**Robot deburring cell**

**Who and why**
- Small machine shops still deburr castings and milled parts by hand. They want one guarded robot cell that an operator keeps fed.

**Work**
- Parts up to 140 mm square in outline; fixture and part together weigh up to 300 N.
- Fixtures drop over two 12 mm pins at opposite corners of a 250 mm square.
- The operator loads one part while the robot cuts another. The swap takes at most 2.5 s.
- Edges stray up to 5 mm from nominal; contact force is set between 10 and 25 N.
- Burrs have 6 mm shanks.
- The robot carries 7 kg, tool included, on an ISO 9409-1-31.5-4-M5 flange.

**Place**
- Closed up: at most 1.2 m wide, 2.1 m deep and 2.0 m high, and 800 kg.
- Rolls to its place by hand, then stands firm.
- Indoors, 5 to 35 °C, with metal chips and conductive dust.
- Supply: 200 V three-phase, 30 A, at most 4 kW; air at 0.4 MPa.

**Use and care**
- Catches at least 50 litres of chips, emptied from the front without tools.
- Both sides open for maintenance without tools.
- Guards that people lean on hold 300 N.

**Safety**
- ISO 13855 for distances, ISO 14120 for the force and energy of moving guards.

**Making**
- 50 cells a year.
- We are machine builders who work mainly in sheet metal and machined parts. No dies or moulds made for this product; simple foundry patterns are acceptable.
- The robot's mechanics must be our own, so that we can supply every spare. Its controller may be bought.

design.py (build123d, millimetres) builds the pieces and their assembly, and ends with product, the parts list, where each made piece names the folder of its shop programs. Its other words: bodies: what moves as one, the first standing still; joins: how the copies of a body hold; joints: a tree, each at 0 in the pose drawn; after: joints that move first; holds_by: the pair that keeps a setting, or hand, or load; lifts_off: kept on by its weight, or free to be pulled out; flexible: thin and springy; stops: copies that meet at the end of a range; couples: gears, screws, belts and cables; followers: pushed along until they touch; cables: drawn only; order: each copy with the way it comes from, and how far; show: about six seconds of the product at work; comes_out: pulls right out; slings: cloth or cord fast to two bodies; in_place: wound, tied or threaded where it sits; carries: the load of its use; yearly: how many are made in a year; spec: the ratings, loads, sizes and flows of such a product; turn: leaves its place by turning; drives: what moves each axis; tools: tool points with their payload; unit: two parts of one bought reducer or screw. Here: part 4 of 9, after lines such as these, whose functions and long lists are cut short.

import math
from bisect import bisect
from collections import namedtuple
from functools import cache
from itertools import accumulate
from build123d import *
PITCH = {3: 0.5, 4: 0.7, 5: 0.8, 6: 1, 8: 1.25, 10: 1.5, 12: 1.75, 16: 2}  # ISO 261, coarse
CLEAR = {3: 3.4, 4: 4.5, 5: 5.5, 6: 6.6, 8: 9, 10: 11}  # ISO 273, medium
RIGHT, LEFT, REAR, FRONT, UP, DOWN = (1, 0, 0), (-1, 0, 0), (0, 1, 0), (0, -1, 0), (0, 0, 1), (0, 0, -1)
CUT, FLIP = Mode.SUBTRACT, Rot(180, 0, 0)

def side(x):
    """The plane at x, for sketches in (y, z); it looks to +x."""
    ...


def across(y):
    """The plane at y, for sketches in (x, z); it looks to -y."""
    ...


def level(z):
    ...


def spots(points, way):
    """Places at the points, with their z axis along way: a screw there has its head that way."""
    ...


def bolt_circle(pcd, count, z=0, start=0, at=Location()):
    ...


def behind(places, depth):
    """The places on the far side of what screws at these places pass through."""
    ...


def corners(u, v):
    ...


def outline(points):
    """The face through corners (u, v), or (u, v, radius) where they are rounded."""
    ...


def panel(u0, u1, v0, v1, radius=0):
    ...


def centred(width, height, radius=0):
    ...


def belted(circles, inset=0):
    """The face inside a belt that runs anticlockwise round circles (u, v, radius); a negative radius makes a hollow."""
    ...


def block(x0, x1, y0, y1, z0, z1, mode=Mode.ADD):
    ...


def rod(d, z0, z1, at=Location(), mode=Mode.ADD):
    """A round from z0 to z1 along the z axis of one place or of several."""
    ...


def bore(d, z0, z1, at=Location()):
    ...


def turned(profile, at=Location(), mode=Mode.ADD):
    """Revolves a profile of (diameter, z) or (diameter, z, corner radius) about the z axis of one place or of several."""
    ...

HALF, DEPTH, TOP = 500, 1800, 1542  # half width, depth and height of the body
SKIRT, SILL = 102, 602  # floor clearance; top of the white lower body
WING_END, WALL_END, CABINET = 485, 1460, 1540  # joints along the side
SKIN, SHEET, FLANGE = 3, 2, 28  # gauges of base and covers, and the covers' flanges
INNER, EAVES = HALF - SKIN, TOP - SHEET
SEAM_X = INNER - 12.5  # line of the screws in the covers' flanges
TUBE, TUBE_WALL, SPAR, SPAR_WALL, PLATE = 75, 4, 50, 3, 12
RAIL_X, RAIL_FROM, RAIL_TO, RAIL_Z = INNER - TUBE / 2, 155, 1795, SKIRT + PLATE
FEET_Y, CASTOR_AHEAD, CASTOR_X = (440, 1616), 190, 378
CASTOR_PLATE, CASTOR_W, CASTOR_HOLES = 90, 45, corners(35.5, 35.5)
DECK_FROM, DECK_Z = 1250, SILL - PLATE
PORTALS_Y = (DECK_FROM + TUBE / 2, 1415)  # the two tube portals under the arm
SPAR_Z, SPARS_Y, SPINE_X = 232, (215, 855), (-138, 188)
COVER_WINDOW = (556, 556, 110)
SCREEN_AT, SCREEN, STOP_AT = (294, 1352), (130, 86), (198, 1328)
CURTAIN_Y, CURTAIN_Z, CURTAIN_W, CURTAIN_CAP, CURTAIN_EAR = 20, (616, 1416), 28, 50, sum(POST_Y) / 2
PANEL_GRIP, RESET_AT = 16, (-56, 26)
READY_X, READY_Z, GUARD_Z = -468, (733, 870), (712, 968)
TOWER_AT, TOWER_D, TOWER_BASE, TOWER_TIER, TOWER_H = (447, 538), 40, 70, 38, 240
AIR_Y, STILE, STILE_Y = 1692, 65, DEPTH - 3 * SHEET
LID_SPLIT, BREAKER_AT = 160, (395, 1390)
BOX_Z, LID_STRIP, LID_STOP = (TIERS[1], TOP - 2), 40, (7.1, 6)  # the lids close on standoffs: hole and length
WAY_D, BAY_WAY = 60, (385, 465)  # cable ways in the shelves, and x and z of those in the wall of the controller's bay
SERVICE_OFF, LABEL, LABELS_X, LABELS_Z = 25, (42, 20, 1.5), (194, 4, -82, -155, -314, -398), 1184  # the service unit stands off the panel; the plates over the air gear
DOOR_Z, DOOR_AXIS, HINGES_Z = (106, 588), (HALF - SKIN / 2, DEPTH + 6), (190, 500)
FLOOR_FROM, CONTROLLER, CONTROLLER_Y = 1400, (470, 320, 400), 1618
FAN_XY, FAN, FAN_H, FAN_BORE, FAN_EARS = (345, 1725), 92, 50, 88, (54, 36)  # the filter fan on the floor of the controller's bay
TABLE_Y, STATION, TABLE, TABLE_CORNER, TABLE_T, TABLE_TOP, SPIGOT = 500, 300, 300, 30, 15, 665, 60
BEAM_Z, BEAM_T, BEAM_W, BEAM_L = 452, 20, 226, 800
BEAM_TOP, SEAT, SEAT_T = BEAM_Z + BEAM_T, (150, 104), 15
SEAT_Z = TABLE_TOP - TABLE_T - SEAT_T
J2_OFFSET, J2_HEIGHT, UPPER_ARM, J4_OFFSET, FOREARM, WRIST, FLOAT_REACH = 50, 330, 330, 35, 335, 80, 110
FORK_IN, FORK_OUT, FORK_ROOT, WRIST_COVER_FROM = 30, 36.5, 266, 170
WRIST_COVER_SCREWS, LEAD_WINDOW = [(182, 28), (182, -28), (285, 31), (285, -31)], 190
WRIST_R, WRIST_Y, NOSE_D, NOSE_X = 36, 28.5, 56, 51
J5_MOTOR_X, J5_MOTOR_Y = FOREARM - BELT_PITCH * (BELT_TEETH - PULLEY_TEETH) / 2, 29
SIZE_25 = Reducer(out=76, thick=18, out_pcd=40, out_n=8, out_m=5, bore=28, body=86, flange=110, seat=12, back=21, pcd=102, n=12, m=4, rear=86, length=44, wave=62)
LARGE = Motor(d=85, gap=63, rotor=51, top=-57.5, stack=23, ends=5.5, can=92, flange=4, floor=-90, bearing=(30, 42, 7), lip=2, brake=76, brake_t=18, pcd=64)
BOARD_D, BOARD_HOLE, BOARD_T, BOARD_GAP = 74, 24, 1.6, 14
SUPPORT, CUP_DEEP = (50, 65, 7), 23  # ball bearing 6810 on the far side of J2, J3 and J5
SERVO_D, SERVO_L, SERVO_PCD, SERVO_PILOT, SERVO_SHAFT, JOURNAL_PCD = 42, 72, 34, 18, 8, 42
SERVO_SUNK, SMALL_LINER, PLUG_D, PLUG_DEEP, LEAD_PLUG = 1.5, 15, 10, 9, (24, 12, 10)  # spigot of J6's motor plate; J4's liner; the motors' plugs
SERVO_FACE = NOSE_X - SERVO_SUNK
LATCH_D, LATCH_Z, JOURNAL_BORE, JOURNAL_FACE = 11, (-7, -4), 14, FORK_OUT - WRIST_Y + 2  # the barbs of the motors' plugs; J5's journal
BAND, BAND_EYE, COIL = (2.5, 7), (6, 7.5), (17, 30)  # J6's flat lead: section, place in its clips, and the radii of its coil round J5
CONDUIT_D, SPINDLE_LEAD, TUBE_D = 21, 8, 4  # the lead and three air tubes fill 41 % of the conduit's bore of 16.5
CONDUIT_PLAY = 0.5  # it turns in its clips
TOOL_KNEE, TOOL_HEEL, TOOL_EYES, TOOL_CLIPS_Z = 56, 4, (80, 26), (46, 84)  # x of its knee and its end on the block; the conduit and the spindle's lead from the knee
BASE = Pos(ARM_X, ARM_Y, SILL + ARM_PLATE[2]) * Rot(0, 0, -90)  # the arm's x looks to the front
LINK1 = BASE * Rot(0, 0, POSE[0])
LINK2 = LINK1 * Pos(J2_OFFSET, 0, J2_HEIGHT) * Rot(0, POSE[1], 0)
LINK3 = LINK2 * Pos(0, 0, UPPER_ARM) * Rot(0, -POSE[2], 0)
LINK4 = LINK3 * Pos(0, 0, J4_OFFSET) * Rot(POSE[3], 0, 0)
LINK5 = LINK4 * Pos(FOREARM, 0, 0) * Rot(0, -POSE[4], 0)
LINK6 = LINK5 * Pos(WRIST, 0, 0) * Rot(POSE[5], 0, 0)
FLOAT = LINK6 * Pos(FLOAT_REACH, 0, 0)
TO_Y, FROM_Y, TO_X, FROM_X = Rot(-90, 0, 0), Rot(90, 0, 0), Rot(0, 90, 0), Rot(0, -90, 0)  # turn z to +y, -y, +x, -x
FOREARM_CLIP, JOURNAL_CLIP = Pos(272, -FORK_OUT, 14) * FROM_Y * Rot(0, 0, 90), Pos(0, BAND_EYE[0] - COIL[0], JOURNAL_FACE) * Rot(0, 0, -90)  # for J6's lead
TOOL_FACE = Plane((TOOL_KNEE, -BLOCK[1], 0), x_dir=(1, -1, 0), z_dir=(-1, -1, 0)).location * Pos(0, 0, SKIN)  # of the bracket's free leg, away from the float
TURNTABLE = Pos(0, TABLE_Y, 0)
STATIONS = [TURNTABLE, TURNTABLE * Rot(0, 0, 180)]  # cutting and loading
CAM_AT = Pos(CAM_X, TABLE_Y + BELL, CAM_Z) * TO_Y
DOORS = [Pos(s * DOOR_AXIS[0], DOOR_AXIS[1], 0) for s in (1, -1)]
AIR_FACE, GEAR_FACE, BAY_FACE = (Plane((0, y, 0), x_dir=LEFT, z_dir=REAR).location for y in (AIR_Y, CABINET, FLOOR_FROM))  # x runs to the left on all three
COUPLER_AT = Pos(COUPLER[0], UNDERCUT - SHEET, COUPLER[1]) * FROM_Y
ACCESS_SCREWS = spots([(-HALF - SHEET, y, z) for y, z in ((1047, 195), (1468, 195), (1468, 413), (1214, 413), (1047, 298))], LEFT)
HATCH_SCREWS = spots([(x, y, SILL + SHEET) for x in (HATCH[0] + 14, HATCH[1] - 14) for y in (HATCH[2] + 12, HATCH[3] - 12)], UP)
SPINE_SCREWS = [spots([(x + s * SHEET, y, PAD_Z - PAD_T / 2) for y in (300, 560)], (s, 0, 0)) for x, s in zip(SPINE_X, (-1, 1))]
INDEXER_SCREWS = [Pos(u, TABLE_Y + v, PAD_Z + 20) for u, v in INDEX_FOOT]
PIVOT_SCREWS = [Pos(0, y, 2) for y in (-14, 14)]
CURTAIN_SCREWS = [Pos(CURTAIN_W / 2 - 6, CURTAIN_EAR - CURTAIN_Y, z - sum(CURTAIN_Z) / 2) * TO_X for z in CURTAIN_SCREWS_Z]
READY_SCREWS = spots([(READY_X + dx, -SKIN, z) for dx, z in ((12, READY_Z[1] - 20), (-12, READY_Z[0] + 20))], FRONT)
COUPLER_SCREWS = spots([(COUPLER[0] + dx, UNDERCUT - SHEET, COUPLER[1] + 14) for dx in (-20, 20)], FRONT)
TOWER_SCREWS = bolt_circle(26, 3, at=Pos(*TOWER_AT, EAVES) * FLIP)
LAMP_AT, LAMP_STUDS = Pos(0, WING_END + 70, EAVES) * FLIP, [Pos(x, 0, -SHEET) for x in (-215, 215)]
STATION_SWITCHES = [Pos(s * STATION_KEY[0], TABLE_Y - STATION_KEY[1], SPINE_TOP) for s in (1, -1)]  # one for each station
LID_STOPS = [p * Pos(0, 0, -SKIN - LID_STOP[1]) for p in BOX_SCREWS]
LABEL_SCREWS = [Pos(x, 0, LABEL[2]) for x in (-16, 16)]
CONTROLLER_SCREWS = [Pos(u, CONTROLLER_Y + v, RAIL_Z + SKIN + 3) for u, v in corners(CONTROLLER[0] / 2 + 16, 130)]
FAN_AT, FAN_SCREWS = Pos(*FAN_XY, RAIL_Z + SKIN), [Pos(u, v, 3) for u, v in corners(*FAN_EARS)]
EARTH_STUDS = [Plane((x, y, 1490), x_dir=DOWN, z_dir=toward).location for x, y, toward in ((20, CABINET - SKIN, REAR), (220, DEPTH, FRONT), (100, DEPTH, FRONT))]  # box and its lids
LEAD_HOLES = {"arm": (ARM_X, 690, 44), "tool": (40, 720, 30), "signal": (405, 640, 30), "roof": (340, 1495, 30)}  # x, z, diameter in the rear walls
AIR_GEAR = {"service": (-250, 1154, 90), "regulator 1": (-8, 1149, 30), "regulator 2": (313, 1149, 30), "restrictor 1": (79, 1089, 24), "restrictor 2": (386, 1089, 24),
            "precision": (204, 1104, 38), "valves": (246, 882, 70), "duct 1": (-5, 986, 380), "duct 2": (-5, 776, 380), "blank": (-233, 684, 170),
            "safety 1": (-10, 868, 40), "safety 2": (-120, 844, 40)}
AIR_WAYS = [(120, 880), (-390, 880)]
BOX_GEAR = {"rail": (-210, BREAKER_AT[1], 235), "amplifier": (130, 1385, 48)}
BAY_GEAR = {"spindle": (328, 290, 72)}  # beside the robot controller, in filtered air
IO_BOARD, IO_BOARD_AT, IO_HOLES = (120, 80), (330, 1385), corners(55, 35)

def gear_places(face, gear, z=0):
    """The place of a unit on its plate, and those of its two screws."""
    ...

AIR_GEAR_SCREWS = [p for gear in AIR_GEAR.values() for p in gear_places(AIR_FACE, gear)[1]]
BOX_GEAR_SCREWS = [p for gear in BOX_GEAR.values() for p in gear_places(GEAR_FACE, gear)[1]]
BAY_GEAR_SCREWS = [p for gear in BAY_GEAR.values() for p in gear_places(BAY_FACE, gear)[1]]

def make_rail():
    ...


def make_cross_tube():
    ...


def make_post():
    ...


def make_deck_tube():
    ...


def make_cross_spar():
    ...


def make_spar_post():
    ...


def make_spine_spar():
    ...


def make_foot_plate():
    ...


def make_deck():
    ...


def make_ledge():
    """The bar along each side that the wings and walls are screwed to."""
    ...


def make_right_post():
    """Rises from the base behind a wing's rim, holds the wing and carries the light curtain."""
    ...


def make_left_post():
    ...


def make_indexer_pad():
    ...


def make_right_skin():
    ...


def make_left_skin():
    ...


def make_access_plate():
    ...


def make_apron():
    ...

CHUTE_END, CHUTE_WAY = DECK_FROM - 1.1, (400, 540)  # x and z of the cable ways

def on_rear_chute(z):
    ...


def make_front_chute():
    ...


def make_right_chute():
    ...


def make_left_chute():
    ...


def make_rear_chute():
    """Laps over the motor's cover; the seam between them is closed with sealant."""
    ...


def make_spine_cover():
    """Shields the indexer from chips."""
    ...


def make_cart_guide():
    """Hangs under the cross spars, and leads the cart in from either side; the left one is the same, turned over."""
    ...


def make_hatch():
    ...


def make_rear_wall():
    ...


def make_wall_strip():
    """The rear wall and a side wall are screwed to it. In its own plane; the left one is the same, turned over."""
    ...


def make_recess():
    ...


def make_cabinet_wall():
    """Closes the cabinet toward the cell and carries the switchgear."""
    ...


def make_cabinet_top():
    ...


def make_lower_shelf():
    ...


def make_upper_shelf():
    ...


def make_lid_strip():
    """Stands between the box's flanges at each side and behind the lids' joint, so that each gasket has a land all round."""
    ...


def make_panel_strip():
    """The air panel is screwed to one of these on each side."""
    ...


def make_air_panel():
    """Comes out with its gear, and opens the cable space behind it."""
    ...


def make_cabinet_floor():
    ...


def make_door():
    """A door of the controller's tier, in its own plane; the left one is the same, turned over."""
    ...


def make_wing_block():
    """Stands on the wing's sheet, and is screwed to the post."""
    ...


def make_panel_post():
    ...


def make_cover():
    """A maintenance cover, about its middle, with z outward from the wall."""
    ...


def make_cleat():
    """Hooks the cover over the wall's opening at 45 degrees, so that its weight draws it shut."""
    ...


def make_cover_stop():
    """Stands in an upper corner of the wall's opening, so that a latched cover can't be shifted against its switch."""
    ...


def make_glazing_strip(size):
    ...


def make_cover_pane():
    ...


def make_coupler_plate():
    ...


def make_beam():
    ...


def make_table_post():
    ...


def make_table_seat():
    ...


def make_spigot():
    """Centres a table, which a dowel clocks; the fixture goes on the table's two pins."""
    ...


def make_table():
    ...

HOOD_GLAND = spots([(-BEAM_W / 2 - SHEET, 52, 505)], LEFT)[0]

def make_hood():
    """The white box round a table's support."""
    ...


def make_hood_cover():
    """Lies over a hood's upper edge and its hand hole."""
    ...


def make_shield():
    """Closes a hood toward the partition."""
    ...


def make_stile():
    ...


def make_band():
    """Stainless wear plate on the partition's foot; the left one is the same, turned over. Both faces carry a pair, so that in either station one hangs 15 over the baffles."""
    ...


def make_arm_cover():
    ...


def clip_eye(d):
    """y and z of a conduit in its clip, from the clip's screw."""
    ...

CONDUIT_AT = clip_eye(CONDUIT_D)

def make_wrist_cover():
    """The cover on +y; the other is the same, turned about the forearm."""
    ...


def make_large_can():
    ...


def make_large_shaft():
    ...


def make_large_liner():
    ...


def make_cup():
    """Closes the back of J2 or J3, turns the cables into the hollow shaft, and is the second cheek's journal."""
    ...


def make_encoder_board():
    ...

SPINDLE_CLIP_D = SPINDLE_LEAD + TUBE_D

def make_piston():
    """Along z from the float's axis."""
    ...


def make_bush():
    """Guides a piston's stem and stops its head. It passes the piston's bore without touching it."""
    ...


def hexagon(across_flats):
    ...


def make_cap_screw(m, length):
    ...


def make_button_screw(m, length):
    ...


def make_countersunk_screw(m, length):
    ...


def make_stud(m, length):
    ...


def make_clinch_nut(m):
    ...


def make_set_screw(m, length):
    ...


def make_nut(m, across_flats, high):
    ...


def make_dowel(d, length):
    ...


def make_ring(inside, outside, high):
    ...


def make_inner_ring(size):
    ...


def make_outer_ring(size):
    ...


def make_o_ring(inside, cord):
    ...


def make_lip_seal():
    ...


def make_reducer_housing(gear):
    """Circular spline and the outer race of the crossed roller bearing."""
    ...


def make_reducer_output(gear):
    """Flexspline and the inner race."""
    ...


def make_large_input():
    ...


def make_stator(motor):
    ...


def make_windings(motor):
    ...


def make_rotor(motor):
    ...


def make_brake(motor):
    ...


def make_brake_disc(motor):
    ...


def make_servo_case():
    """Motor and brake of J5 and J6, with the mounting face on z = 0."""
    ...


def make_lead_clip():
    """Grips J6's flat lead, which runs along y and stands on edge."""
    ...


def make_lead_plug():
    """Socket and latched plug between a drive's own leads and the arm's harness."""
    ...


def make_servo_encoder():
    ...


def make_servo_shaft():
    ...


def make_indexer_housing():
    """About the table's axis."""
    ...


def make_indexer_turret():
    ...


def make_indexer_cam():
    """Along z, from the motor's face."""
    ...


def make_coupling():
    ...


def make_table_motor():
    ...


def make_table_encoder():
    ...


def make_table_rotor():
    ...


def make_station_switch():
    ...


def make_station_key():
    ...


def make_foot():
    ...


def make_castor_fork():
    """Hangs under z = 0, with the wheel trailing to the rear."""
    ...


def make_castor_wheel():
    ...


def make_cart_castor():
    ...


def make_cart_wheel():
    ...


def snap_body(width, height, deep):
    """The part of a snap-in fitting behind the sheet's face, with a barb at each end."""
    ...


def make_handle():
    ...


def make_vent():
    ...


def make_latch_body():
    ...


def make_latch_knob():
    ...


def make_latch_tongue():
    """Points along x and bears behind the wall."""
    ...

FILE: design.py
def make_pivot_base():
    with BuildPart() as part:
        extrude(centred(16, 38, 3), 2)
        rod(13.8, -7.9, 0)
        rod(6, -22, 0)
        bore(CLEAR[4], 0, 2, [Pos(0, p.position.Y) for p in PIVOT_SCREWS])
    return part.part


def make_pivot_barrel():
    with BuildPart() as part:
        turned([(0, -8), (13.8, -8), (13.8, -10), (12, -10), (12, -20), (11, -21), (0, -21)])
        bore(6, -22, 0)
    return part.part


def make_hinge_pin(hand):
    with BuildPart() as part:
        turned([(0, -40), (12, -36), (12, 0), (7, 0), (7, 22), (0, 22)])
        block(hand * SKIN / 2, hand * (SKIN / 2 + 3), -24, 0, -36, 0)
    return part.part


def make_hinge_barrel(hand):
    with BuildPart() as part:
        turned([(0, 40), (12, 36), (12, 0), (7.1, 0), (7.1, 24), (0, 24)])
        block(-3 * hand, -16 * hand, -6, -3, 1, 36)
    return part.part


CURTAIN_END = (CURTAIN_Z[1] - CURTAIN_Z[0]) / 2


def make_curtain():
    """A light curtain's bar along z, about its middle, looking to +x."""
    with BuildPart() as part:
        extrude(centred(CURTAIN_W, CURTAIN_W, 4), CURTAIN_END - CURTAIN_CAP, both=True)
        block(CURTAIN_W / 2 - 2, CURTAIN_W, -5, 5, -CURTAIN_END, CURTAIN_END, CUT)
        bore(16, -CURTAIN_END, CURTAIN_END)
    return part.part


def make_curtain_window():
    """Its optics, lens strip and end caps, whose ears reach back to the post."""
    half = CURTAIN_W / 2
    with BuildPart() as part:
        block(half - 2, half, -5, 5, -CURTAIN_END, CURTAIN_END)
        rod(16, -CURTAIN_END, CURTAIN_END)
        for z in (-CURTAIN_END, CURTAIN_END - CURTAIN_CAP):
            extrude(level(z) * panel(-half, half, -half, CURTAIN_EAR - CURTAIN_Y + 8, 4), CURTAIN_CAP)
        bore(CLEAR[5], -CURTAIN_W, 0, CURTAIN_SCREWS)
        bore(9.5, 0, half, CURTAIN_SCREWS)
    return part.part


def make_ready_switch():
    with BuildPart() as part:
        extrude(across(-SKIN) * panel(READY_X - 28, READY_X + 28, *READY_Z, 3), 57)
        extrude(across(-SKIN - 49) * (panel(READY_X - 30, READY_X + 30, READY_Z[0] - 2, READY_Z[1] + 2) - panel(READY_X - 27.4, READY_X + 27.4, READY_Z[0] + 0.6, READY_Z[1] - 0.6, 3)), 0.6, mode=CUT)
        rod(6, 0, 1.5, spots([(READY_X + dx, -SKIN - 57, z) for dx in (-21, 21) for z in (READY_Z[0] + 7, READY_Z[1] - 7)], FRONT))  # seam and screws of its lid
        bore(CLEAR[4], 0, 60, READY_SCREWS)
        bore(8, 22, 60, READY_SCREWS)
    return part.part


def make_ready_stick():
    with BuildPart() as part:
        turned([(0, 0), (14, 0), (7, 14), (7, 72), (4, 76), (0, 76)], Pos(READY_X, -36, READY_Z[1]))
    return part.part


def cable_eye(d):
    """x and z of a cable in its clip, from the clip's screw."""
    return d / 2 + 6.5, d / 2 + 1.5


def make_cable_clip(d):
    x, z = cable_eye(d)
    with BuildPart() as part:
        block(-6, x + 0.5, -6, 6, 0, 1.5)
        rod(2 * z, -6, 6, Pos(x, 0, z) * TO_Y)
        bore(d + 0.4, -6, 6, Pos(x, 0, z) * TO_Y)
        bore(CLEAR[4], 0, 1.5)
    return part.part


def make_conduit_clip(d, play=0):
    """The conduit swivels in its clips, and a rib in its corrugation holds it lengthwise; both are drawn plain."""
    y, z = clip_eye(d)
    with BuildPart() as part:
        block(-6, 6, -6, y, 0, 2)
        rod(2 * z, -6, 6, Pos(0, y, z) * TO_X)
        bore(d + play, -6, 6, Pos(0, y, z) * TO_X)
        bore(CLEAR[5], 0, 2)
    return part.part


def make_coupler():
    with BuildPart() as part:
        turned([(7, -12), (14, -12), (14, 0), (16, 0), (16, 30), (26, 30), (26, 56), (22, 58), (22, 62), (12, 62), (12, 40), (7, 40)])
        extrude(hexagon(19), 12)
        bore(7, 0, 12)
    return part.part


def make_gland(m, cable_d):
    with BuildPart() as part:
        turned([(0, -9), (m, -9), (m, 0), (m + 2, 0), (m + 2, m + 2, 5), (0, m + 2)])
        extrude(hexagon(m + 7), 14)
        bore(cable_d, -9, m + 2)
    return part.part


def make_guard_socket():
    """M12 socket to IEC 61076-2-101, with its cap on. It takes the floor scanner or mat that releases the table's full speed."""
    with BuildPart() as part:
        turned([(0, -9), (20, -9), (20, 0), (16, 0), (16, 18, 2), (0, 18)])
        extrude(hexagon(24), 5)
    return part.part


def make_earth_lug():
    with BuildPart() as part:
        extrude(belted([(0, 0, 5), (9, 0, 3)]), 1.5)
        rod(5.5, 9, 19, Pos(0, 0, 2.75) * TO_X)
        bore(3.6, 12, 19, Pos(0, 0, 2.75) * TO_X)
        bore(5.3, 0, 1.5)
    return part.part


def make_door_magnet():
    """Its flange lies behind the sheet, and takes the door's pull."""
    with BuildPart() as part:
        turned([(0, SHEET), (12, SHEET), (12, 0), (18, 0), (18, -3), (0, -3)])
    return part.part


def make_grommet(hole, sheet):
    """The sheet lies under z = 0."""
    with BuildPart() as part:
        turned([(hole - 6, 3), (hole + 5, 3), (hole + 5, 0), (hole, 0), (hole, -sheet), (hole + 3, -sheet), (hole - 2, -sheet - 3), (hole - 6, -sheet - 3)])
    return part.part


def make_cable_seal(lanes, hole=30, sheet=SHEET):
    """A grommet that closes its hole round cables (x, y, diameter)."""
    with BuildPart() as part:
        add(make_grommet(hole, sheet))
        rod(hole - 6, -sheet, 0)
        for x, y, d in lanes:
            bore(d, -sheet, 0, Pos(x, y))
    return part.part


def make_way_seal(lanes, u, v):
    """For those of a table's lanes that pass the large way at (u, v)."""
    return make_cable_seal([(x - u, y - v, d) for x, y, d in lanes.values() if abs(x - u) < WAY_D], WAY_D)


def make_tower_base():
    with BuildPart() as part:
        rod(TOWER_D, 0, TOWER_BASE)
        rod(15.6, -5, 0)  # leads its cable through the roof
        bore(10, -5, 30)
        bore(4, 0, 10, [Pos(p.position.X - TOWER_AT[0], p.position.Y - TOWER_AT[1]) for p in TOWER_SCREWS])
    return part.part


def make_tower_tier():
    with BuildPart() as part:
        turned([(0, 0), (TOWER_D - 2, 0), (TOWER_D, 1), (TOWER_D, TOWER_TIER - 1), (TOWER_D - 2, TOWER_TIER), (0, TOWER_TIER)])
    return part.part


def make_tower_cap():
    high = TOWER_H - TOWER_BASE - 3 * TOWER_TIER
    with BuildPart() as part:
        turned([(0, 0), (TOWER_D, 0), (TOWER_D, high, 4), (0, high)])
    return part.part


def make_screen():
    """The touch screen's case, with the panel's face on z = 0."""
    with BuildPart() as part:
        extrude(centred(*SCREEN, 4), 7)
        snap_body(SCREEN[0] - 12, SCREEN[1] - 12, 32)
        extrude(level(7) * centred(96, 56), -1, mode=CUT)
    return part.part


def make_screen_glass():
    with BuildPart() as part:
        extrude(level(6) * centred(96, 56), 0.8)
    return part.part


def make_reset_key():
    with BuildPart() as part:
        extrude(level(7) * Pos(*RESET_AT) * centred(11, 14, 2), 1)
    return part.part


def make_stop_body():
    with BuildPart() as part:
        turned([(12.1, 12), (29, 12), (29, 2), (46, 1.5), (46, 0), (22, 0), (22, -14), (0, -14), (0, 0), (12.1, 0)])
    return part.part


def make_contact_block():
    with BuildPart() as part:
        block(-15, 15, -20, 20, -46, -SHEET)
        bore(22, -16, 0)
    return part.part


def make_stop_button():
    with BuildPart() as part:
        turned([(0, 31), (24, 30), (38, 25, 3), (38, 17), (12, 17), (12, 5), (0, 5)])
    return part.part


def make_lamp():
    with BuildPart() as part:
        extrude(centred(450, 24, 3), 2)
        extrude(side(0) * outline([(-12, 0), (12, 0), (12, 20, 9), (-12, 20, 9)]), 200, both=True)
        bore(CLEAR[4], SHEET, SHEET + 2, LAMP_STUDS)
    return part.part


def lugs(half, high=16, thick=2):
    """The mounting strap of a unit, with its two holes."""
    extrude(centred(2 * half + 14, high, 3), thick)
    bore(CLEAR[4], 0, thick, [Pos(x, 0) for x in (-half, half)])


def make_interlock():
    with BuildPart() as part:
        lugs(26, thick=4)
        block(-18, 18, -17, 12, 0, 22)  # it hangs 6 over the key
    return part.part


def make_interlock_key():
    with BuildPart() as part:
        lugs(26, thick=4)
        block(-18, 18, -8, 8, 0, 7)
    return part.part


def make_probe():
    """The cutter touches its plunger after each part."""
    with BuildPart() as part:
        extrude(centred(100, 50, 3), 3)
        block(-22, 22, -45, 15, 3, 60)
        rod(16, 60, 84, Pos(0, -33))
        rod(26, 84, 88, Pos(0, -33))
        bore(CLEAR[5], 0, 3, [Pos(x, 0) for x in (-38, 38)])
    return part.part


# ---------------------------------------------------------------- bought: the cabinet's gear, with its plate on z = 0 and y up


def make_controller():
    width, deep, high = CONTROLLER
    with BuildPart() as part:
        extrude(centred(width, deep, 6), high)
        extrude(centred(width + 60, 290, 4), 3)
        turned([(0, 0), (29, 0), (29, 6), (18, 6), (18, 14), (0, 14)], Pos(-170, deep / 2, 283) * TO_Y)  # the mode key
        turned([(0, 0), (26, 0), (26, 12), (20, 12), (20, 4), (0, 4)], Pos(-170, deep / 2, 213) * TO_Y)  # the pendant's socket
        bore(CLEAR[6], 0, 3, [Pos(p.position.X, p.position.Y - CONTROLLER_Y) for p in CONTROLLER_SCREWS])
    return part.part


def make_bay_fan():
    """Draws air from under the cell through a mat that slides out to the rear; the air passes the controller and leaves by the doors' vents. Its impeller is left undrawn."""
    with BuildPart() as part:
        extrude(centred(2 * FAN_EARS[0] + 14, FAN, 4), 3)
        extrude(centred(FAN, FAN, 4), FAN_H)
        bore(FAN_BORE, 0, FAN_H - 2)
        rod(40, FAN_H - 36, FAN_H)  # the motor, under a finger guard
        extrude([Pos(0, 7 * k, FAN_H - 2) * centred(2 * math.sqrt((FAN_BORE / 2 - 2) ** 2 - (7 * abs(k) + 2.5) ** 2), 5, 2) for k in range(-5, 6)], 2, mode=CUT)
        rod(FAN_BORE, 3, 10)  # the mat
        bore(CLEAR[4], -3, 0, FAN_SCREWS)
    return part.part


def upright(profile, x, z):
    turned(profile, Pos(x, 0, z) * TO_Y)


def make_service_unit():
    """Dump valve, filter, mist separator, regulator with gauge, pressure switch and two branches."""
    with BuildPart() as part:
        lugs(AIR_GEAR["service"][2], 30)
        block(-70, 70, -48, 14, 0, 20)
        rod(22, -165, 165, Pos(0, -34, 44) * TO_X)
        rod(16, 44, 80, Pos(-155, -34))  # the inlet's elbow and plug look to the rear
        for x in (-118, -56, 2, 60):
            block(x - 24, x + 24, -58, -10, 18, 68)
        upright([(0, -104), (20, -104), (20, 16), (0, 16)], -118, 44)
        for x in (-56, 2):
            upright([(0, -152), (10, -152), (10, -138), (44, -132), (44, -34), (0, -34)], x, 44)
        upright([(0, -122), (38, -122), (38, -34), (0, -34)], 60, 44)
        rod(40, 68, 82, Pos(60, -34))
        block(-140, -100, -10, 18, 28, 60)  # the dump valve's two coils
        for x in (-87, -27, 31):
            block(x - 4, x + 4, -62, -6, 14, 72)  # joiners
        block(99, 117, -50, 20, 34, 54)
        for x in (138, 158):
            upright([(0, -54), (12, -54), (12, -14), (0, -14)], x, 44)
    return part.part


def air_unit(half, size, knob, ports=12):
    with BuildPart() as part:
        lugs(half)
        block(-size / 2, size / 2, -14 - size / 2, size / 2 - 14, 0, size + 10)
        rod(12, -half - ports, half + ports, Pos(0, -14, size / 2 + 16) * TO_X)
        upright([(0, knob - 14), (0.7 * size, knob - 14), (0.7 * size, -14), (0, -14)], 0, size / 2 + 6)
        rod(0.85 * size, size + 10, size + 24, Pos(0, -14))
    return part.part


def make_regulator():
    return air_unit(AIR_GEAR["regulator 1"][2], 42, -66)


def make_restrictor():
    return air_unit(AIR_GEAR["restrictor 1"][2], 30, 60, -3)


def make_precision_regulator():
    return air_unit(AIR_GEAR["precision"][2], 54, 92)


def make_valves():
    with BuildPart() as part:
        lugs(AIR_GEAR["valves"][2], 30)
        block(-56, 56, -78, 78, 0, 26)
        for k in range(-2, 3):
            block(-48, 48, 24 * k - 10, 24 * k + 10, 26, 62)
    return part.part


def make_safety_valve():
    """Two poppets in series, each with its coil and position sensor. At rest it vents its fixture; in a stop a delayed pair holds it on until all stands still."""
    with BuildPart() as part:
        lugs(AIR_GEAR["safety 1"][2])
        block(-30, 30, -22, 22, 0, 39)
        extrude([Pos(x, 0, 39) * centred(24, 36, 3) for x in (-14, 14)], 5)
    return part.part


def make_label_plate():
    with BuildPart() as part:
        extrude(centred(*LABEL[:2], 2), LABEL[2])
        bore(CLEAR[3], -LABEL[2], 0, LABEL_SCREWS)
    return part.part


def make_duct():
    with BuildPart() as part:
        block(-420, 420, -15, 15, 0, 40)
        block(-420, 420, -13, 13, 2, 38, CUT)
        extrude([Pos(35 * k, 0, 38) * centred(24, 5, 2) for k in range(-10, 11)], 2, mode=CUT)
        bore(CLEAR[4], 0, 2, [Pos(s * AIR_GEAR["duct 1"][2], 0) for s in (-1, 1)])
        bore(12, 2, 40, [Pos(s * AIR_GEAR["duct 1"][2], 0) for s in (-1, 1)])
    return part.part


def case(half, width, high, deep):
    with BuildPart() as part:
        lugs(half, 40)
        extrude(centred(width, high, 3), deep)
        extrude(level(deep) * Pos(0, high / 5) * centred(0.6 * width, high / 4, 2), -1, mode=CUT)
    return part.part


def make_spindle_controller():
    return case(BAY_GEAR["spindle"][2], 124, 160, 92)


def make_amplifier():
    return case(BOX_GEAR["amplifier"][2], 70, 170, 180)


def make_din_rail():
    """EN 60715, 35 x 7.5."""
    half = BOX_GEAR["rail"][2]
    with BuildPart() as part:
        extrude(side(0) * outline([(-13.5, 0), (13.5, 0), (13.5, 6.5), (17.5, 6.5), (17.5, 7.5), (12.5, 7.5), (12.5, 1), (-12.5, 1), (-12.5, 7.5), (-17.5, 7.5), (-17.5, 6.5), (-13.5, 6.5)]), half + 12, both=True)
        bore(CLEAR[4], 0, 1, [Pos(x, 0) for x in (-half, half)])
    return part.part


def rail_unit(width, high, deep):
    """Switchgear that clips over the rail's lips."""
    with BuildPart() as part:
        block(-width / 2, width / 2, -high / 2, high / 2, 3, 0.7 * deep)
        block(-width / 2, width / 2, -high / 4, high / 4, 3, deep)
        block(-width, width, -16.9, 16.9, 0, 7.5, CUT)
        block(-width, width, -17.5, 17.5, 6.5, 7.5, CUT)
    return part.part


def make_breaker():
    with BuildPart() as part:
        add(rail_unit(75, 130, 90))
        block(-4, 4, -4, 4, 70, 90, CUT)
    return part.part


def make_breaker_shaft():
    with BuildPart() as part:
        block(-4, 4, -4, 4, 70, DEPTH - CABINET + 8)
    return part.part


def make_breaker_knob():
    with BuildPart() as part:
        rod(66, 0, 14)
        rod(22, -10, 0)
        extrude(level(14) * centred(14, 60, 5), 22)
        block(-4.3, 4.3, -4.3, 4.3, -10, 12, CUT)
    return part.part


def make_contactor():
    return rail_unit(54, 84, 92)


def make_safety_relay():
    return rail_unit(54, 100, 112)


def make_power_supply():
    return rail_unit(60, 124, 118)


def make_terminals():
    return rail_unit(86, 56, 46)


def make_lid_stop():
    with BuildPart() as part:
        rod(LID_STOP[0], 0, LID_STOP[1])
        bore(5, 0, LID_STOP[1])
    return part.part


def make_standoff():
    with BuildPart() as part:
        extrude(hexagon(5.5), 10)
        rod(3, -5, 0)
        bore(3, 3, 10)
    return part.part


# ---------------------------------------------------------------- aids for the product's description


def copies(name, first, last):
    return [f"{name}-{k}" for k in range(first, last + 1)]


def at(frame, x=0, y=0, z=0):
    return [round(v, 3) for v in (frame * Pos(x, y, z)).position]


def way(frame, direction=UP):
    return [round(v, 5) for v in (frame * Pos(*direction)).position - frame.position]


def threads(m, z0, z1, places=(Location(),), male=False, pitch=None):
    return [{"male": male, "d": m, "pitch": pitch or PITCH[m], "from": at(p, z=z0), "to": at(p, z=z1)} for p in places]


def run(body_name, frame, *points):
    return [(body_name, Vector(at(frame, *p))) for p in points]


def cell(*points):
    return run("frame", Location(), *points)

def cable(d, finish, route, bend=3.2):
    """A cable along a route of corners, which it rounds at a radius of so many diameters."""
    heading = [(b[1] - a[1]) for a, b in zip(route, route[1:])]
    marks = [(route[0][0], route[0][1], heading[0])]
    for (name, corner), come, go in zip(route[1:], heading, heading[1:]):
        reach = min(max(bend * d * math.tan(math.radians(come.get_angle(go)) / 2), d), 0.49 * come.length, 0.49 * go.length)
        marks += [(name, corner - come.normalized() * reach, come), (name, corner + go.normalized() * reach, go)]
    marks.append((route[-1][0], route[-1][1], heading[-1]))
    return {"d": d, "finish": finish, "through": [[name, [round(v, 1) for v in p], [round(v, 3) for v in t.normalized()]] for name, p, t in marks]}


# The arm's leads. Each has its own lane in the hollow shafts.
J2_AXIS = LINK1 * Pos(J2_OFFSET, 0, J2_HEIGHT)
J1_LANES = {2: (-5.2, 0), 3: (-1.6, -5), 4: (4.2, -3), 5: (4.2, 3), 6: (-1.6, 5)}
ARM_LANES = {3: (3, -3, -60, 3, -120), 4: (-3, -3, -120, 3, 70), 5: (3, 3, -15, -3, 20), 6: (-3, 3, -165, -3, 45)}  # x, z and angle at J2; z and angle at J3
J4_LANES = {4: (0, -3), 5: (2.6, 1.5), 6: (-2.6, 1.5)}

# The cell's leads have their own lanes too. Through the control box's floor: x, y behind the cabinet's wall, and diameter.
CHUTE_LANE, ROOF_LANE = 5, 4
SHELF_LANES = {"ready": (-CHUTE_WAY[0] - CHUTE_LANE, 70, 6), "left curtain": (CHUTE_LANE - CHUTE_WAY[0], 70, 6), "left station": (-392, 86, 4), "valves": (-384, 70, 6), "pressure": (-408, 84, 4),
               "supply": (10, 70, 12), "spindle supply": (0, 89, 10), "table": (-12, 70, 10), "bus": (-2, 51, 4), "amplifier": (14, 53, 4),
               "stop": (4, 59, 4), "guard": (-6, 59, 4), "mode": (-14, 55, 4), "spindle brake": (14, 85, 4),
               "panel": (CHUTE_WAY[0] - CHUTE_LANE, 70, 6), "right curtain": (CHUTE_WAY[0] + CHUTE_LANE, 70, 6), "right station": (392, 86, 4), "cart": (382, 78, 4), "breakage": (410, 85, 4),
               "dump": (401, 90, 4), "safety 1": (418, 78, 4), "safety 2": (419, 64, 4), "fan": (386, 56, 4)}
# Through the wall of the controller's bay: x, z and diameter.
BAY_LANES = {name: (SHELF_LANES[name][0], z, SHELF_LANES[name][2]) for z, names in ((474, ("ready", "left curtain", "panel", "right curtain")), (450, ("left station", "right station", "cart"))) for name in names}
BAY_LANES |= {"table": (-372, 455, 10), "fixture 1": (-381, 477, 6), "fixture 2": (-371, 473, 6), "outlet": (370, 468, 6)}


def polar(r, angle, y):
    return r * math.cos(math.radians(angle)), y, r * math.sin(math.radians(angle))


def arm_lead(joint):
    """From the socket on the base to one joint's plug."""
    if joint == 1:
        return run("frame", BASE, (-68, -10, 77), (-51, -12, 77), (-51, -8, 103), (-72, -6, 103))
    u, v = J1_LANES[joint]
    route = run("frame", BASE, (-68, 1.6 * v, 70 + u), (-48, 1.6 * v, 70 + u), (-42, v, 28 - u), (u, v, 28 - u), (u, v, 100)) + run("shoulder", LINK1, (u, v, 228))
    if joint == 2:
        return route + run("shoulder", J2_AXIS, polar(56, -100, -24), polar(41, -100, -32), polar(41, -100, -53), polar(36, -100, -66))
    x, z, angle, z3, angle3 = ARM_LANES[joint]
    route += run("shoulder", J2_AXIS, polar(56, -90 + 0.8 * (angle + 90), -24), polar(41, angle, -30), polar(41, angle, -72), (x, -72, z))
    crown = 105 if z > 0 else 110
    route += run("upper arm", LINK2, (x, crown, z), (x, crown, UPPER_ARM + z3))
    if joint == 3:
        return route + run("elbow", LINK3, (x, -72, z3), (-28, -72, -14), (-25, -71, -33), (-12, -71, -36))
    route += run("elbow", LINK3, (x, -72, z3), polar(41, angle3, -72))
    y, z = J4_LANES[joint]
    route += run("elbow", LINK3, polar(41, angle3, -32), (46 + 1.5 * z, -24, J4_OFFSET + z), (46 + 1.5 * z, y, J4_OFFSET + z), (90, y, J4_OFFSET + z))
    if joint == 4:
        return route + run("forearm", LINK4, (172, y, z), (186, -24, 4), (186, -20, 20), (186, FORK_IN - LEAD_PLUG[0], 20))
    if joint == 5:
        return route + run("forearm", LINK4, (182, y, z), (192, J5_MOTOR_Y - SERVO_FACE, 0), (J5_MOTOR_X - SERVO_D / 2 - 5, J5_MOTOR_Y - SERVO_FACE, 0))
    return route + run("forearm", LINK4, (LEAD_WINDOW, y, -2), (LEAD_WINDOW + 2, -43, 0), (216, -43, 25), (246, -44, 25)) + run("forearm", LINK4 * FOREARM_CLIP, (BAND_EYE[0], 14, BAND_EYE[1]), (BAND_EYE[0], 4, BAND_EYE[1]))


def wrist_coil():
    """At the forearm's clip the cores of J6's lead go on side by side. They coil round J5 like a clock spring, to the journal's clip and the plug: J5 only bends them."""
    y, (inner, outer) = -WRIST_Y - JOURNAL_FACE - BAND_EYE[1], (r / math.cos(math.pi / 8) for r in COIL)
    return (run("forearm", LINK4 * FOREARM_CLIP, *[(BAND_EYE[0], v, BAND_EYE[1]) for v in (4, -16)])
            + run("forearm", LINK4 * Pos(FOREARM, 0), *[polar(outer, 112.5 - 45 * k, y) for k in range(6)], (-55, y, -22), (-55, y, 10))
            + run("wrist", LINK5, *[polar(inner, 22.5 - 45 * k, y) for k in range(3)], (-15, y, -COIL[0]), (-15, y, 0), (0, y, 0)))


# From each plug of J1 to J4 to the drive's stator, brake and encoder
PIGTAILS = [run("frame", BASE, (-72, 6, 103), (-54, 12, 103), (-38, 46, 80), (-4, 55, 68), (0, 38, 68)),
            run("shoulder", J2_AXIS, (6, -66, -36), (4, -52, -41), (0, -38, -39)),
            run("elbow", LINK3, (6, -66, -36), (4, -52, -41), (0, -38, -39)),
            run("forearm", LINK4, (180, 24, 20), (166, 24, 16), (160, 24, 2), (149, 24, 0))]


def lead(name, route, finish="grey plastic"):
    return cable(SHELF_LANES[name][2], finish, route)


def riser(name, *heights):
    x, y, _ = SHELF_LANES[name]
    return cell(*[(x, CABINET + y, z) for z in heights])


def in_bay_wall(name, *depths):
    x, z, _ = BAY_LANES[name]
    return cell(*[(x, y, z) for y in depths])


def from_bay(name, y):
    """From y under the deck through the bay's wall, and past the controller to the foot of its riser."""
    return in_bay_wall(name, y) + riser(name, BAY_LANES[name][1])


def from_chute(name):
    y = on_rear_chute(CHUTE_WAY[1])
    return cell((BAY_LANES[name][0], y - 18, CHUTE_WAY[1] + 30)) + from_bay(name, y + 40)


def on_input(k, z):
    """From z up into the interface board's terminal for the ready switch, the relay's report of the station, the breakage or the pressure switch."""
    x = -IO_BOARD_AT[0] - 18 - 5 * k
    return cell((x, CABINET + 17, z), (x, CABINET + 17, IO_BOARD_AT[1] - 38))


def on_relay(dx, y, z):
    """From z up into the safety relay's lower terminals."""
    return cell(*[(dx - RAIL_UNITS["relay"], CABINET + y, high) for high in (z, BREAKER_AT[1] - 50)])


RELAY_LEADS = {"left curtain": (-21, 40, 1277), "left station": (-21, 72, 1280), "mode": (-21, 50, 1290), "guard": (-21, 60, 1270), "stop": (-11, 60, 1262), "spindle brake": (-11, 72, 1254),
               "right curtain": (21, 36, 1300), "panel": (10, 42, 1262), "cart": (0, 62, 1254), "right station": (0, 72, 1246), "dump": (11, 72, 1270), "safety 1": (21, 72, 1308), "safety 2": (21, 62, 1316)}


def to_relay(name):
    """Up through the box's floor, and across at its own height."""
    return riser(name, RELAY_LEADS[name][2]) + on_relay(*RELAY_LEADS[name])


def from_roof_way(lane, x, y=40, end=1435):
    """From the way under the roof down to the switchgear."""
    u, z, _ = LEAD_HOLES["roof"]
    return cell((u + lane[0], WALL_END - 40, z + lane[1]), (u + lane[0], CABINET + 40, z + lane[1]), (x, CABINET + y, z + lane[1]), (x, CABINET + y, end))


def air(*points):
    """Points (x, z, height) over the air panel."""
    return cell(*[(x, AIR_Y + high, z) for x, z, high in points])


def through_way(k, du, dz, back=60):
    """From the air panel's face through one of its grommets."""
    u, z = AIR_WAYS[k - 1]
    return air((du - u, z + dz, 60), (du - u, z + dz, -back))


def on_safety_valve(k, *points):
    return run("frame", gear_places(AIR_FACE, AIR_GEAR[f"safety {k + 1}"])[0], *points)


def to_conduit(dx, dz):
    x, z, _ = LEAD_HOLES["tool"]
    return cell((x + dx, CABINET + 90, z + dz), (x + dx, CABINET + 60, z + dz))


MOUTH = TOOL_CLIPS_Z[0] - 10


def from_conduit(ds, out, low):
    """Down out of the conduit's mouth on the tool, from a lane so far off its middle."""
    return run("flange", LINK6 * TOOL_FACE, *[(TOOL_EYES[0] + ds, z, CONDUIT_AT[1] + out) for z in (MOUTH, low)])


def to_spindle(ds, low, high, x, end):
    """Up through the spindle's clip, and in a slack loop to the spindle's top."""
    return (run("flange", LINK6 * TOOL_FACE, *[(TOOL_EYES[1] + ds, z, clip_eye(SPINDLE_CLIP_D)[1]) for z in (low, high)])
            + run("float", FLOAT, (x, 0, high), (x, 0, end)))


def to_fixture(k):
    """Down past the controller, through the bay's wall, under the indexer, up through its hollow, and out of a hood's gland."""
    x, name, z = 8 * k - 4, f"fixture {k + 1}", 562 - 8 * k
    return (cell((x - 14, CABINET + 84, 800), (x - 14, CABINET + 84, z), (BAY_LANES[name][0], CABINET + 84, z)) + in_bay_wall(name, 1500, 1330)
            + cell((x - 80, 1080, 330), (x, 812, 322), (x, 790, 256), (x, TABLE_Y + 7 - 14 * k, 256))
            + run("turntable", STATIONS[k], (0, 7, BEAM_Z - 14), (0, 22, BEAM_Z + 12), (0, 22, BEAM_TOP + 6), (0, 60, BEAM_TOP + 8)) + run("turntable", STATIONS[k] * HOOD_GLAND, (0, 0, -50), (0, 0, 22)))


RAIL_UNITS = {"breaker": -BREAKER_AT[0], "contactor 1": -318, "contactor 2": -260, "relay": -205, "supply": -145, "terminals": -65}  # x on the gear plate


def on_rail(name):
    return GEAR_FACE * Pos(RAIL_UNITS[name], BREAKER_AT[1])


def link(first, second, z0, z1, loop, y=40):
    """Wiring from the top or bottom of one unit on the rail to another."""
    a, b = (RAIL_UNITS.get(name, name) for name in (first, second))
    return run("frame", GEAR_FACE * Pos(0, BREAKER_AT[1]), (a + 8, z0, y), (a + 8, loop, y), (b - 8, loop, y), (b - 8, z1, y))


if __name__ == "__main__":
    rail = make_rail()
    foot_plate = make_foot_plate()
    clinch_nut_m6 = make_clinch_nut(6)
    post = make_post()
    deck_tube = make_deck_tube()
    spar_post = make_spar_post()
    cross_spar = make_cross_spar()
    spine_spar = make_spine_spar()
    clinch_nut_m5 = make_clinch_nut(5)
    clinch_nut_m4 = make_clinch_nut(4)
    ledge = make_ledge()
    stud_m5x10 = make_stud(5, 10)
    right_hinge_pin = make_hinge_pin(1)
    left_hinge_pin = make_hinge_pin(-1)
    castor_fork = make_castor_fork()
    castor_wheel = make_castor_wheel()
    foot = make_foot()
    foot_nut = make_nut(16, 24, 14.8)
    foot_washer = make_ring(17, 30, 3)
    table_post = make_table_post()
    table_seat = make_table_seat()
    spigot = make_spigot()
    dowel_6x20 = make_dowel(6, 20)
    stile = make_stile()
    countersunk_screw_m8x45 = make_countersunk_screw(8, 45)
    band = make_band()
    hood = make_hood()
    shield = make_shield()
    gland = make_gland(20, 6)
    lock_nut_m20 = make_nut(20, 26, 5)
    table = make_table()
    locating_pin = make_dowel(12, 20)
    large_reducer = make_reducer_housing(SIZE_25)
    large_flexspline = make_reducer_output(SIZE_25)
    large_wave_generator = make_large_input()
    dowel_6x14 = make_dowel(6, 14)
    large_shaft = make_large_shaft()
    large_rotor = make_rotor(LARGE)
    large_can = make_large_can()
    bearing_6806_inner = make_inner_ring(LARGE.bearing)
    bearing_6806_outer = make_outer_ring(LARGE.bearing)
    large_stator = make_stator(LARGE)
    large_windings = make_windings(LARGE)
    large_brake_disc = make_brake_disc(LARGE)
    large_brake = make_brake(LARGE)
    magnet_ring = make_ring(LARGE.bearing[0] + 0.1, 44, 6)
    spacer = make_ring(3.2, 6, BOARD_GAP)
    encoder_board = make_encoder_board()
    lip_seal = make_lip_seal()
    large_liner = make_large_liner()
    cup = make_cup()
    servo_shaft = make_servo_shaft()
    servo = make_servo_case()
    servo_encoder = make_servo_encoder()
    bearing_6810_inner = make_inner_ring(SUPPORT)
    bearing_6810_outer = make_outer_ring(SUPPORT)
    lead_clip = make_lead_clip()
    conduit_clip = make_conduit_clip(CONDUIT_D, CONDUIT_PLAY)
    lead_plug = make_lead_plug()
    station_switch = make_station_switch()
    station_key = make_station_key()
    cart_guide = make_cart_guide()
    panel_strip = make_panel_strip()
    cover_stop = make_cover_stop()
    set_screw_m6x6 = make_set_screw(6, 6)
    set_screw_m3x4 = make_set_screw(3, 4)
    wrist_cover = make_wrist_cover()
    arm_cover = make_arm_cover()
    bush = make_bush()
    piston = make_piston()
    piston_ring = make_o_ring(10, 2)
    band_ring = make_o_ring(86, 2)
    set_screw_m5x5 = make_set_screw(5, 5)
    chute_seal = make_cable_seal([(-CHUTE_LANE, 0, 6), (CHUTE_LANE, 0, 6)])
    roof_lanes = [(*p, 4) for p in corners(ROOF_LANE, ROOF_LANE)]
    grommet_60 = make_grommet(WAY_D, SHEET)
    grommet_30 = make_grommet(30, SKIN)
    grommet_40 = make_grommet(40, SHEET)
    regulator = make_regulator()
    restrictor = make_restrictor()
    duct = make_duct()
    contactor = make_contactor()
    standoff = make_standoff()
    earth_lug = make_earth_lug()
    nut_m5 = make_nut(5, 8, 4.7)
    door_magnet = make_door_magnet()
    door = make_door()
    right_hinge_barrel = make_hinge_barrel(1)
    handle = make_handle()
    vent = make_vent()
    left_hinge_barrel = make_hinge_barrel(-1)
    stud_m4x10 = make_stud(4, 10)
    interlock = make_interlock()
    nut_m4 = make_nut(4, 7, 3.2)
    cover = make_cover()
    cleat = make_cleat()
    cover_pane = make_cover_pane()
    cover_strip = make_glazing_strip(COVER_WINDOW)
    interlock_key = make_interlock_key()
    latch_body = make_latch_body()
    latch_knob = make_latch_knob()
    lock_nut_m18 = make_nut(18, 23, 5)
    latch_tongue = make_latch_tongue()
    curtain = make_curtain()
    curtain_window = make_curtain_window()
    wing_block = make_wing_block()
    grommet_16 = make_grommet(16, SHEET)
    panel_post = make_panel_post()
    pivot_barrel = make_pivot_barrel()
    pivot_base = make_pivot_base()
    lock_nut_m12 = make_nut(12, 17, 5)
    cart_castor = make_cart_castor()
    cart_wheel = make_cart_wheel()
    lid_stop = make_lid_stop()
    lid_strip = make_lid_strip()
    wall_strip = make_wall_strip()
    roof_clip = make_cable_clip(4)
    hood_cover = make_hood_cover()
    safety_valve = make_safety_valve()
    label_plate = make_label_plate()
    clinch_nut_m3 = make_clinch_nut(3)

    assembly = Compound(children=[
        # Welded base
        Pos(-RAIL_X, RAIL_FROM, RAIL_Z + TUBE / 2) * TO_Y * rail,  # Rail-1
        Pos(TUBE - INNER, PORTALS_Y[0], RAIL_Z + TUBE / 2) * TO_X * make_cross_tube(),  # Cross tube-1
        Pos(RAIL_X, RAIL_FROM, RAIL_Z + TUBE / 2) * TO_Y * rail,  # Rail-2
        *[Pos(0, y, SKIRT + PLATE / 2) * foot_plate for y in FEET_Y],  # Foot plate
        *[Pos(0, y, SKIRT + PLATE / 2) * Rot(0, 180, 0) * foot_plate for y in FEET_Y],  # Foot plate
        Location() * make_cabinet_floor(),  # Cabinet floor-1
        *[p * clinch_nut_m6 for p in behind(CONTROLLER_SCREWS, SKIN + 3)],  # Clinch nut M6
        *[Pos(-RAIL_X, y, RAIL_Z + TUBE) * post for y in PORTALS_Y],  # Post
        *[Pos(RAIL_X, y, RAIL_Z + TUBE) * post for y in PORTALS_Y],  # Post
        *[Pos(-INNER, y, DECK_Z - TUBE / 2) * TO_X * deck_tube for y in PORTALS_Y],  # Deck tube
        *[Pos(-RAIL_X, y, RAIL_Z + TUBE) * spar_post for y in SPARS_Y],  # Spar post
        *[Pos(RAIL_X, y, RAIL_Z + TUBE) * spar_post for y in SPARS_Y],  # Spar post
        *[Pos(-INNER, y, SPAR_Z + SPAR / 2) * TO_X * cross_spar for y in SPARS_Y],  # Cross spar
        *[Pos(x, SPARS_Y[0] + SPAR / 2, SPAR_Z + SPAR / 2) * TO_Y * spine_spar for x in (SPINE_X[0] + 35, SPINE_X[1] - 35)],  # Spine spar
        Location() * make_indexer_pad(),  # Indexer pad-1
        Location() * make_deck(),  # Deck-1
        Location() * make_right_skin(),  # Right skin-1
        Location() * make_left_skin(),  # Left skin-1
        *[p * clinch_nut_m5 for p in behind(ACCESS_SCREWS, SHEET + SKIN)],  # Clinch nut M5
        Location() * make_right_chute(),  # Right chute-1
        Location() * make_left_chute(),  # Left chute-1
        Location() * make_front_chute(),  # Front chute-1
        Location() * make_rear_chute(),  # Rear chute-1
        Location() * make_apron(),  # Apron-1
        *[p * clinch_nut_m4 for p in behind(COUPLER_SCREWS, SHEET + SKIN)],  # Clinch nut M4
        Location() * make_left_post(),  # Left post-1
        Location() * make_right_post(),  # Right post-1
        Pos(-SEAM_X, 0, SILL) * ledge,  # Ledge-1
        Pos(SEAM_X, 0, SILL) * ledge,  # Ledge-2
        Location() * make_rear_wall(),  # Rear wall-1
        Location() * make_recess(),  # Recess-1
        Location() * make_cabinet_wall(),  # Cabinet wall-1
        *[p * clinch_nut_m4 for p in behind(BOX_GEAR_SCREWS, SKIN)],  # Clinch nut M4
        EARTH_STUDS[0] * stud_m5x10,  # Stud M5x10-1
        Location() * make_lower_shelf(),  # Lower shelf-1
        Location() * make_air_panel(),  # Air panel-1
        *[p * clinch_nut_m4 for p in behind(AIR_GEAR_SCREWS + BAY_GEAR_SCREWS, SHEET)],  # Clinch nut M4
        Location() * make_upper_shelf(),  # Upper shelf-1
        *[p * lid_stop for p in LID_STOPS[::2]],  # Lid stop
        Location() * make_cabinet_top(),  # Cabinet top-1
        *[p * lid_stop for p in LID_STOPS[1::2]],  # Lid stop
        *[DOORS[0] * Pos(0, 0, z) * right_hinge_pin for z in HINGES_Z],  # Right hinge pin
        *[DOORS[1] * Pos(0, 0, z) * left_hinge_pin for z in HINGES_Z],  # Left hinge pin
        # Feet and castors
        *[Pos(s * CASTOR_X, y - CASTOR_AHEAD, SKIRT) * castor_fork for s in (-1, 1) for y in FEET_Y],  # Castor fork
        *[Pos(s * CASTOR_X, y - CASTOR_AHEAD, SKIRT) * castor_wheel for s in (-1, 1) for y in FEET_Y],  # Castor wheel
        *[Pos(s * CASTOR_X + u, y - CASTOR_AHEAD + v, SKIRT - 4) * FLIP * make_button_screw(8, 12) for s in (-1, 1) for y in FEET_Y for u, v in CASTOR_HOLES],  # Button screw M8x12
        Pos(-RAIL_X, FEET_Y[0], 0) * foot,  # Foot-1
        Pos(-RAIL_X, FEET_Y[0], SKIRT - 17.8) * foot_nut,  # Foot nut-1
        Pos(-RAIL_X, FEET_Y[0], SKIRT - 3) * foot_washer,  # Foot washer-1
        Pos(-RAIL_X, FEET_Y[1], 0) * foot,  # Foot-2
        Pos(-RAIL_X, FEET_Y[1], SKIRT - 17.8) * foot_nut,  # Foot nut-2
        Pos(-RAIL_X, FEET_Y[1], SKIRT - 3) * foot_washer,  # Foot washer-2
        Pos(RAIL_X, FEET_Y[0], 0) * foot,  # Foot-3
        Pos(RAIL_X, FEET_Y[0], SKIRT - 17.8) * foot_nut,  # Foot nut-3
        Pos(RAIL_X, FEET_Y[0], SKIRT - 3) * foot_washer,  # Foot washer-3
        Pos(RAIL_X, FEET_Y[1], 0) * foot,  # Foot-4
        Pos(RAIL_X, FEET_Y[1], SKIRT - 17.8) * foot_nut,  # Foot nut-4
        Pos(RAIL_X, FEET_Y[1], SKIRT - 3) * foot_washer,  # Foot washer-4
        Location() * make_access_plate(),  # Access plate-1
        *[p * make_button_screw(5, 8) for p in ACCESS_SCREWS],  # Button screw M5x8
        Location() * make_hatch(),  # Hatch-1
        *[p * make_button_screw(5, 10) for p in HATCH_SCREWS],  # Button screw M5x10
        Location() * make_coupler_plate(),  # Coupler plate-1
        COUPLER_AT * make_coupler(),  # Air coupler-1
        *[p * make_button_screw(4, 8) for p in COUPLER_SCREWS],  # Button screw M4x8
        COUPLER_AT * Pos(0, 0, -SHEET - SKIN - 5) * make_nut(14, 19, 5),  # Lock nut M14-1
        # Indexer and turntable
        TURNTABLE * make_indexer_housing(),  # Indexer housing-1
        TURNTABLE * make_indexer_turret(),  # Indexer turret-1
        CAM_AT * make_indexer_cam(),  # Indexer cam-1
        CAM_AT * make_coupling(),  # Coupling-1
        CAM_AT * make_table_motor(),  # Table motor-1
        CAM_AT * make_table_encoder(),  # Table encoder-1
        CAM_AT * make_table_rotor(),  # Table rotor-1
        *[p * make_cap_screw(8, 25) for p in bolt_circle(145, 4, 12, 45, CAM_AT)],  # Cap screw M8x25
        *[p * make_cap_screw(10, 35) for p in INDEXER_SCREWS],  # Cap screw M10x35
        Location() * make_spine_cover(),  # Spine cover-1
        *[p * station_switch for p in STATION_SWITCHES],  # Station switch
        *[STATION_SWITCHES[0] * Pos(0, y) * make_button_screw(4, 10) for y in (-16, 16)],  # Button screw M4x10
        *[p * make_button_screw(5, 10) for p in SPINE_SCREWS[0]],  # Button screw M5x10
        *[p * make_button_screw(5, 10) for p in SPINE_SCREWS[1]],  # Button screw M5x10
        TURNTABLE * make_beam(),  # Beam-1
        *[p * Pos(0, STATION, BEAM_TOP) * table_post for p in STATIONS],  # Table post
        *[p * Pos(0, STATION, SEAT_Z) * table_seat for p in STATIONS],  # Table seat
        *[p * Pos(0, STATION, TABLE_TOP - TABLE_T) * spigot for p in STATIONS],  # Spigot
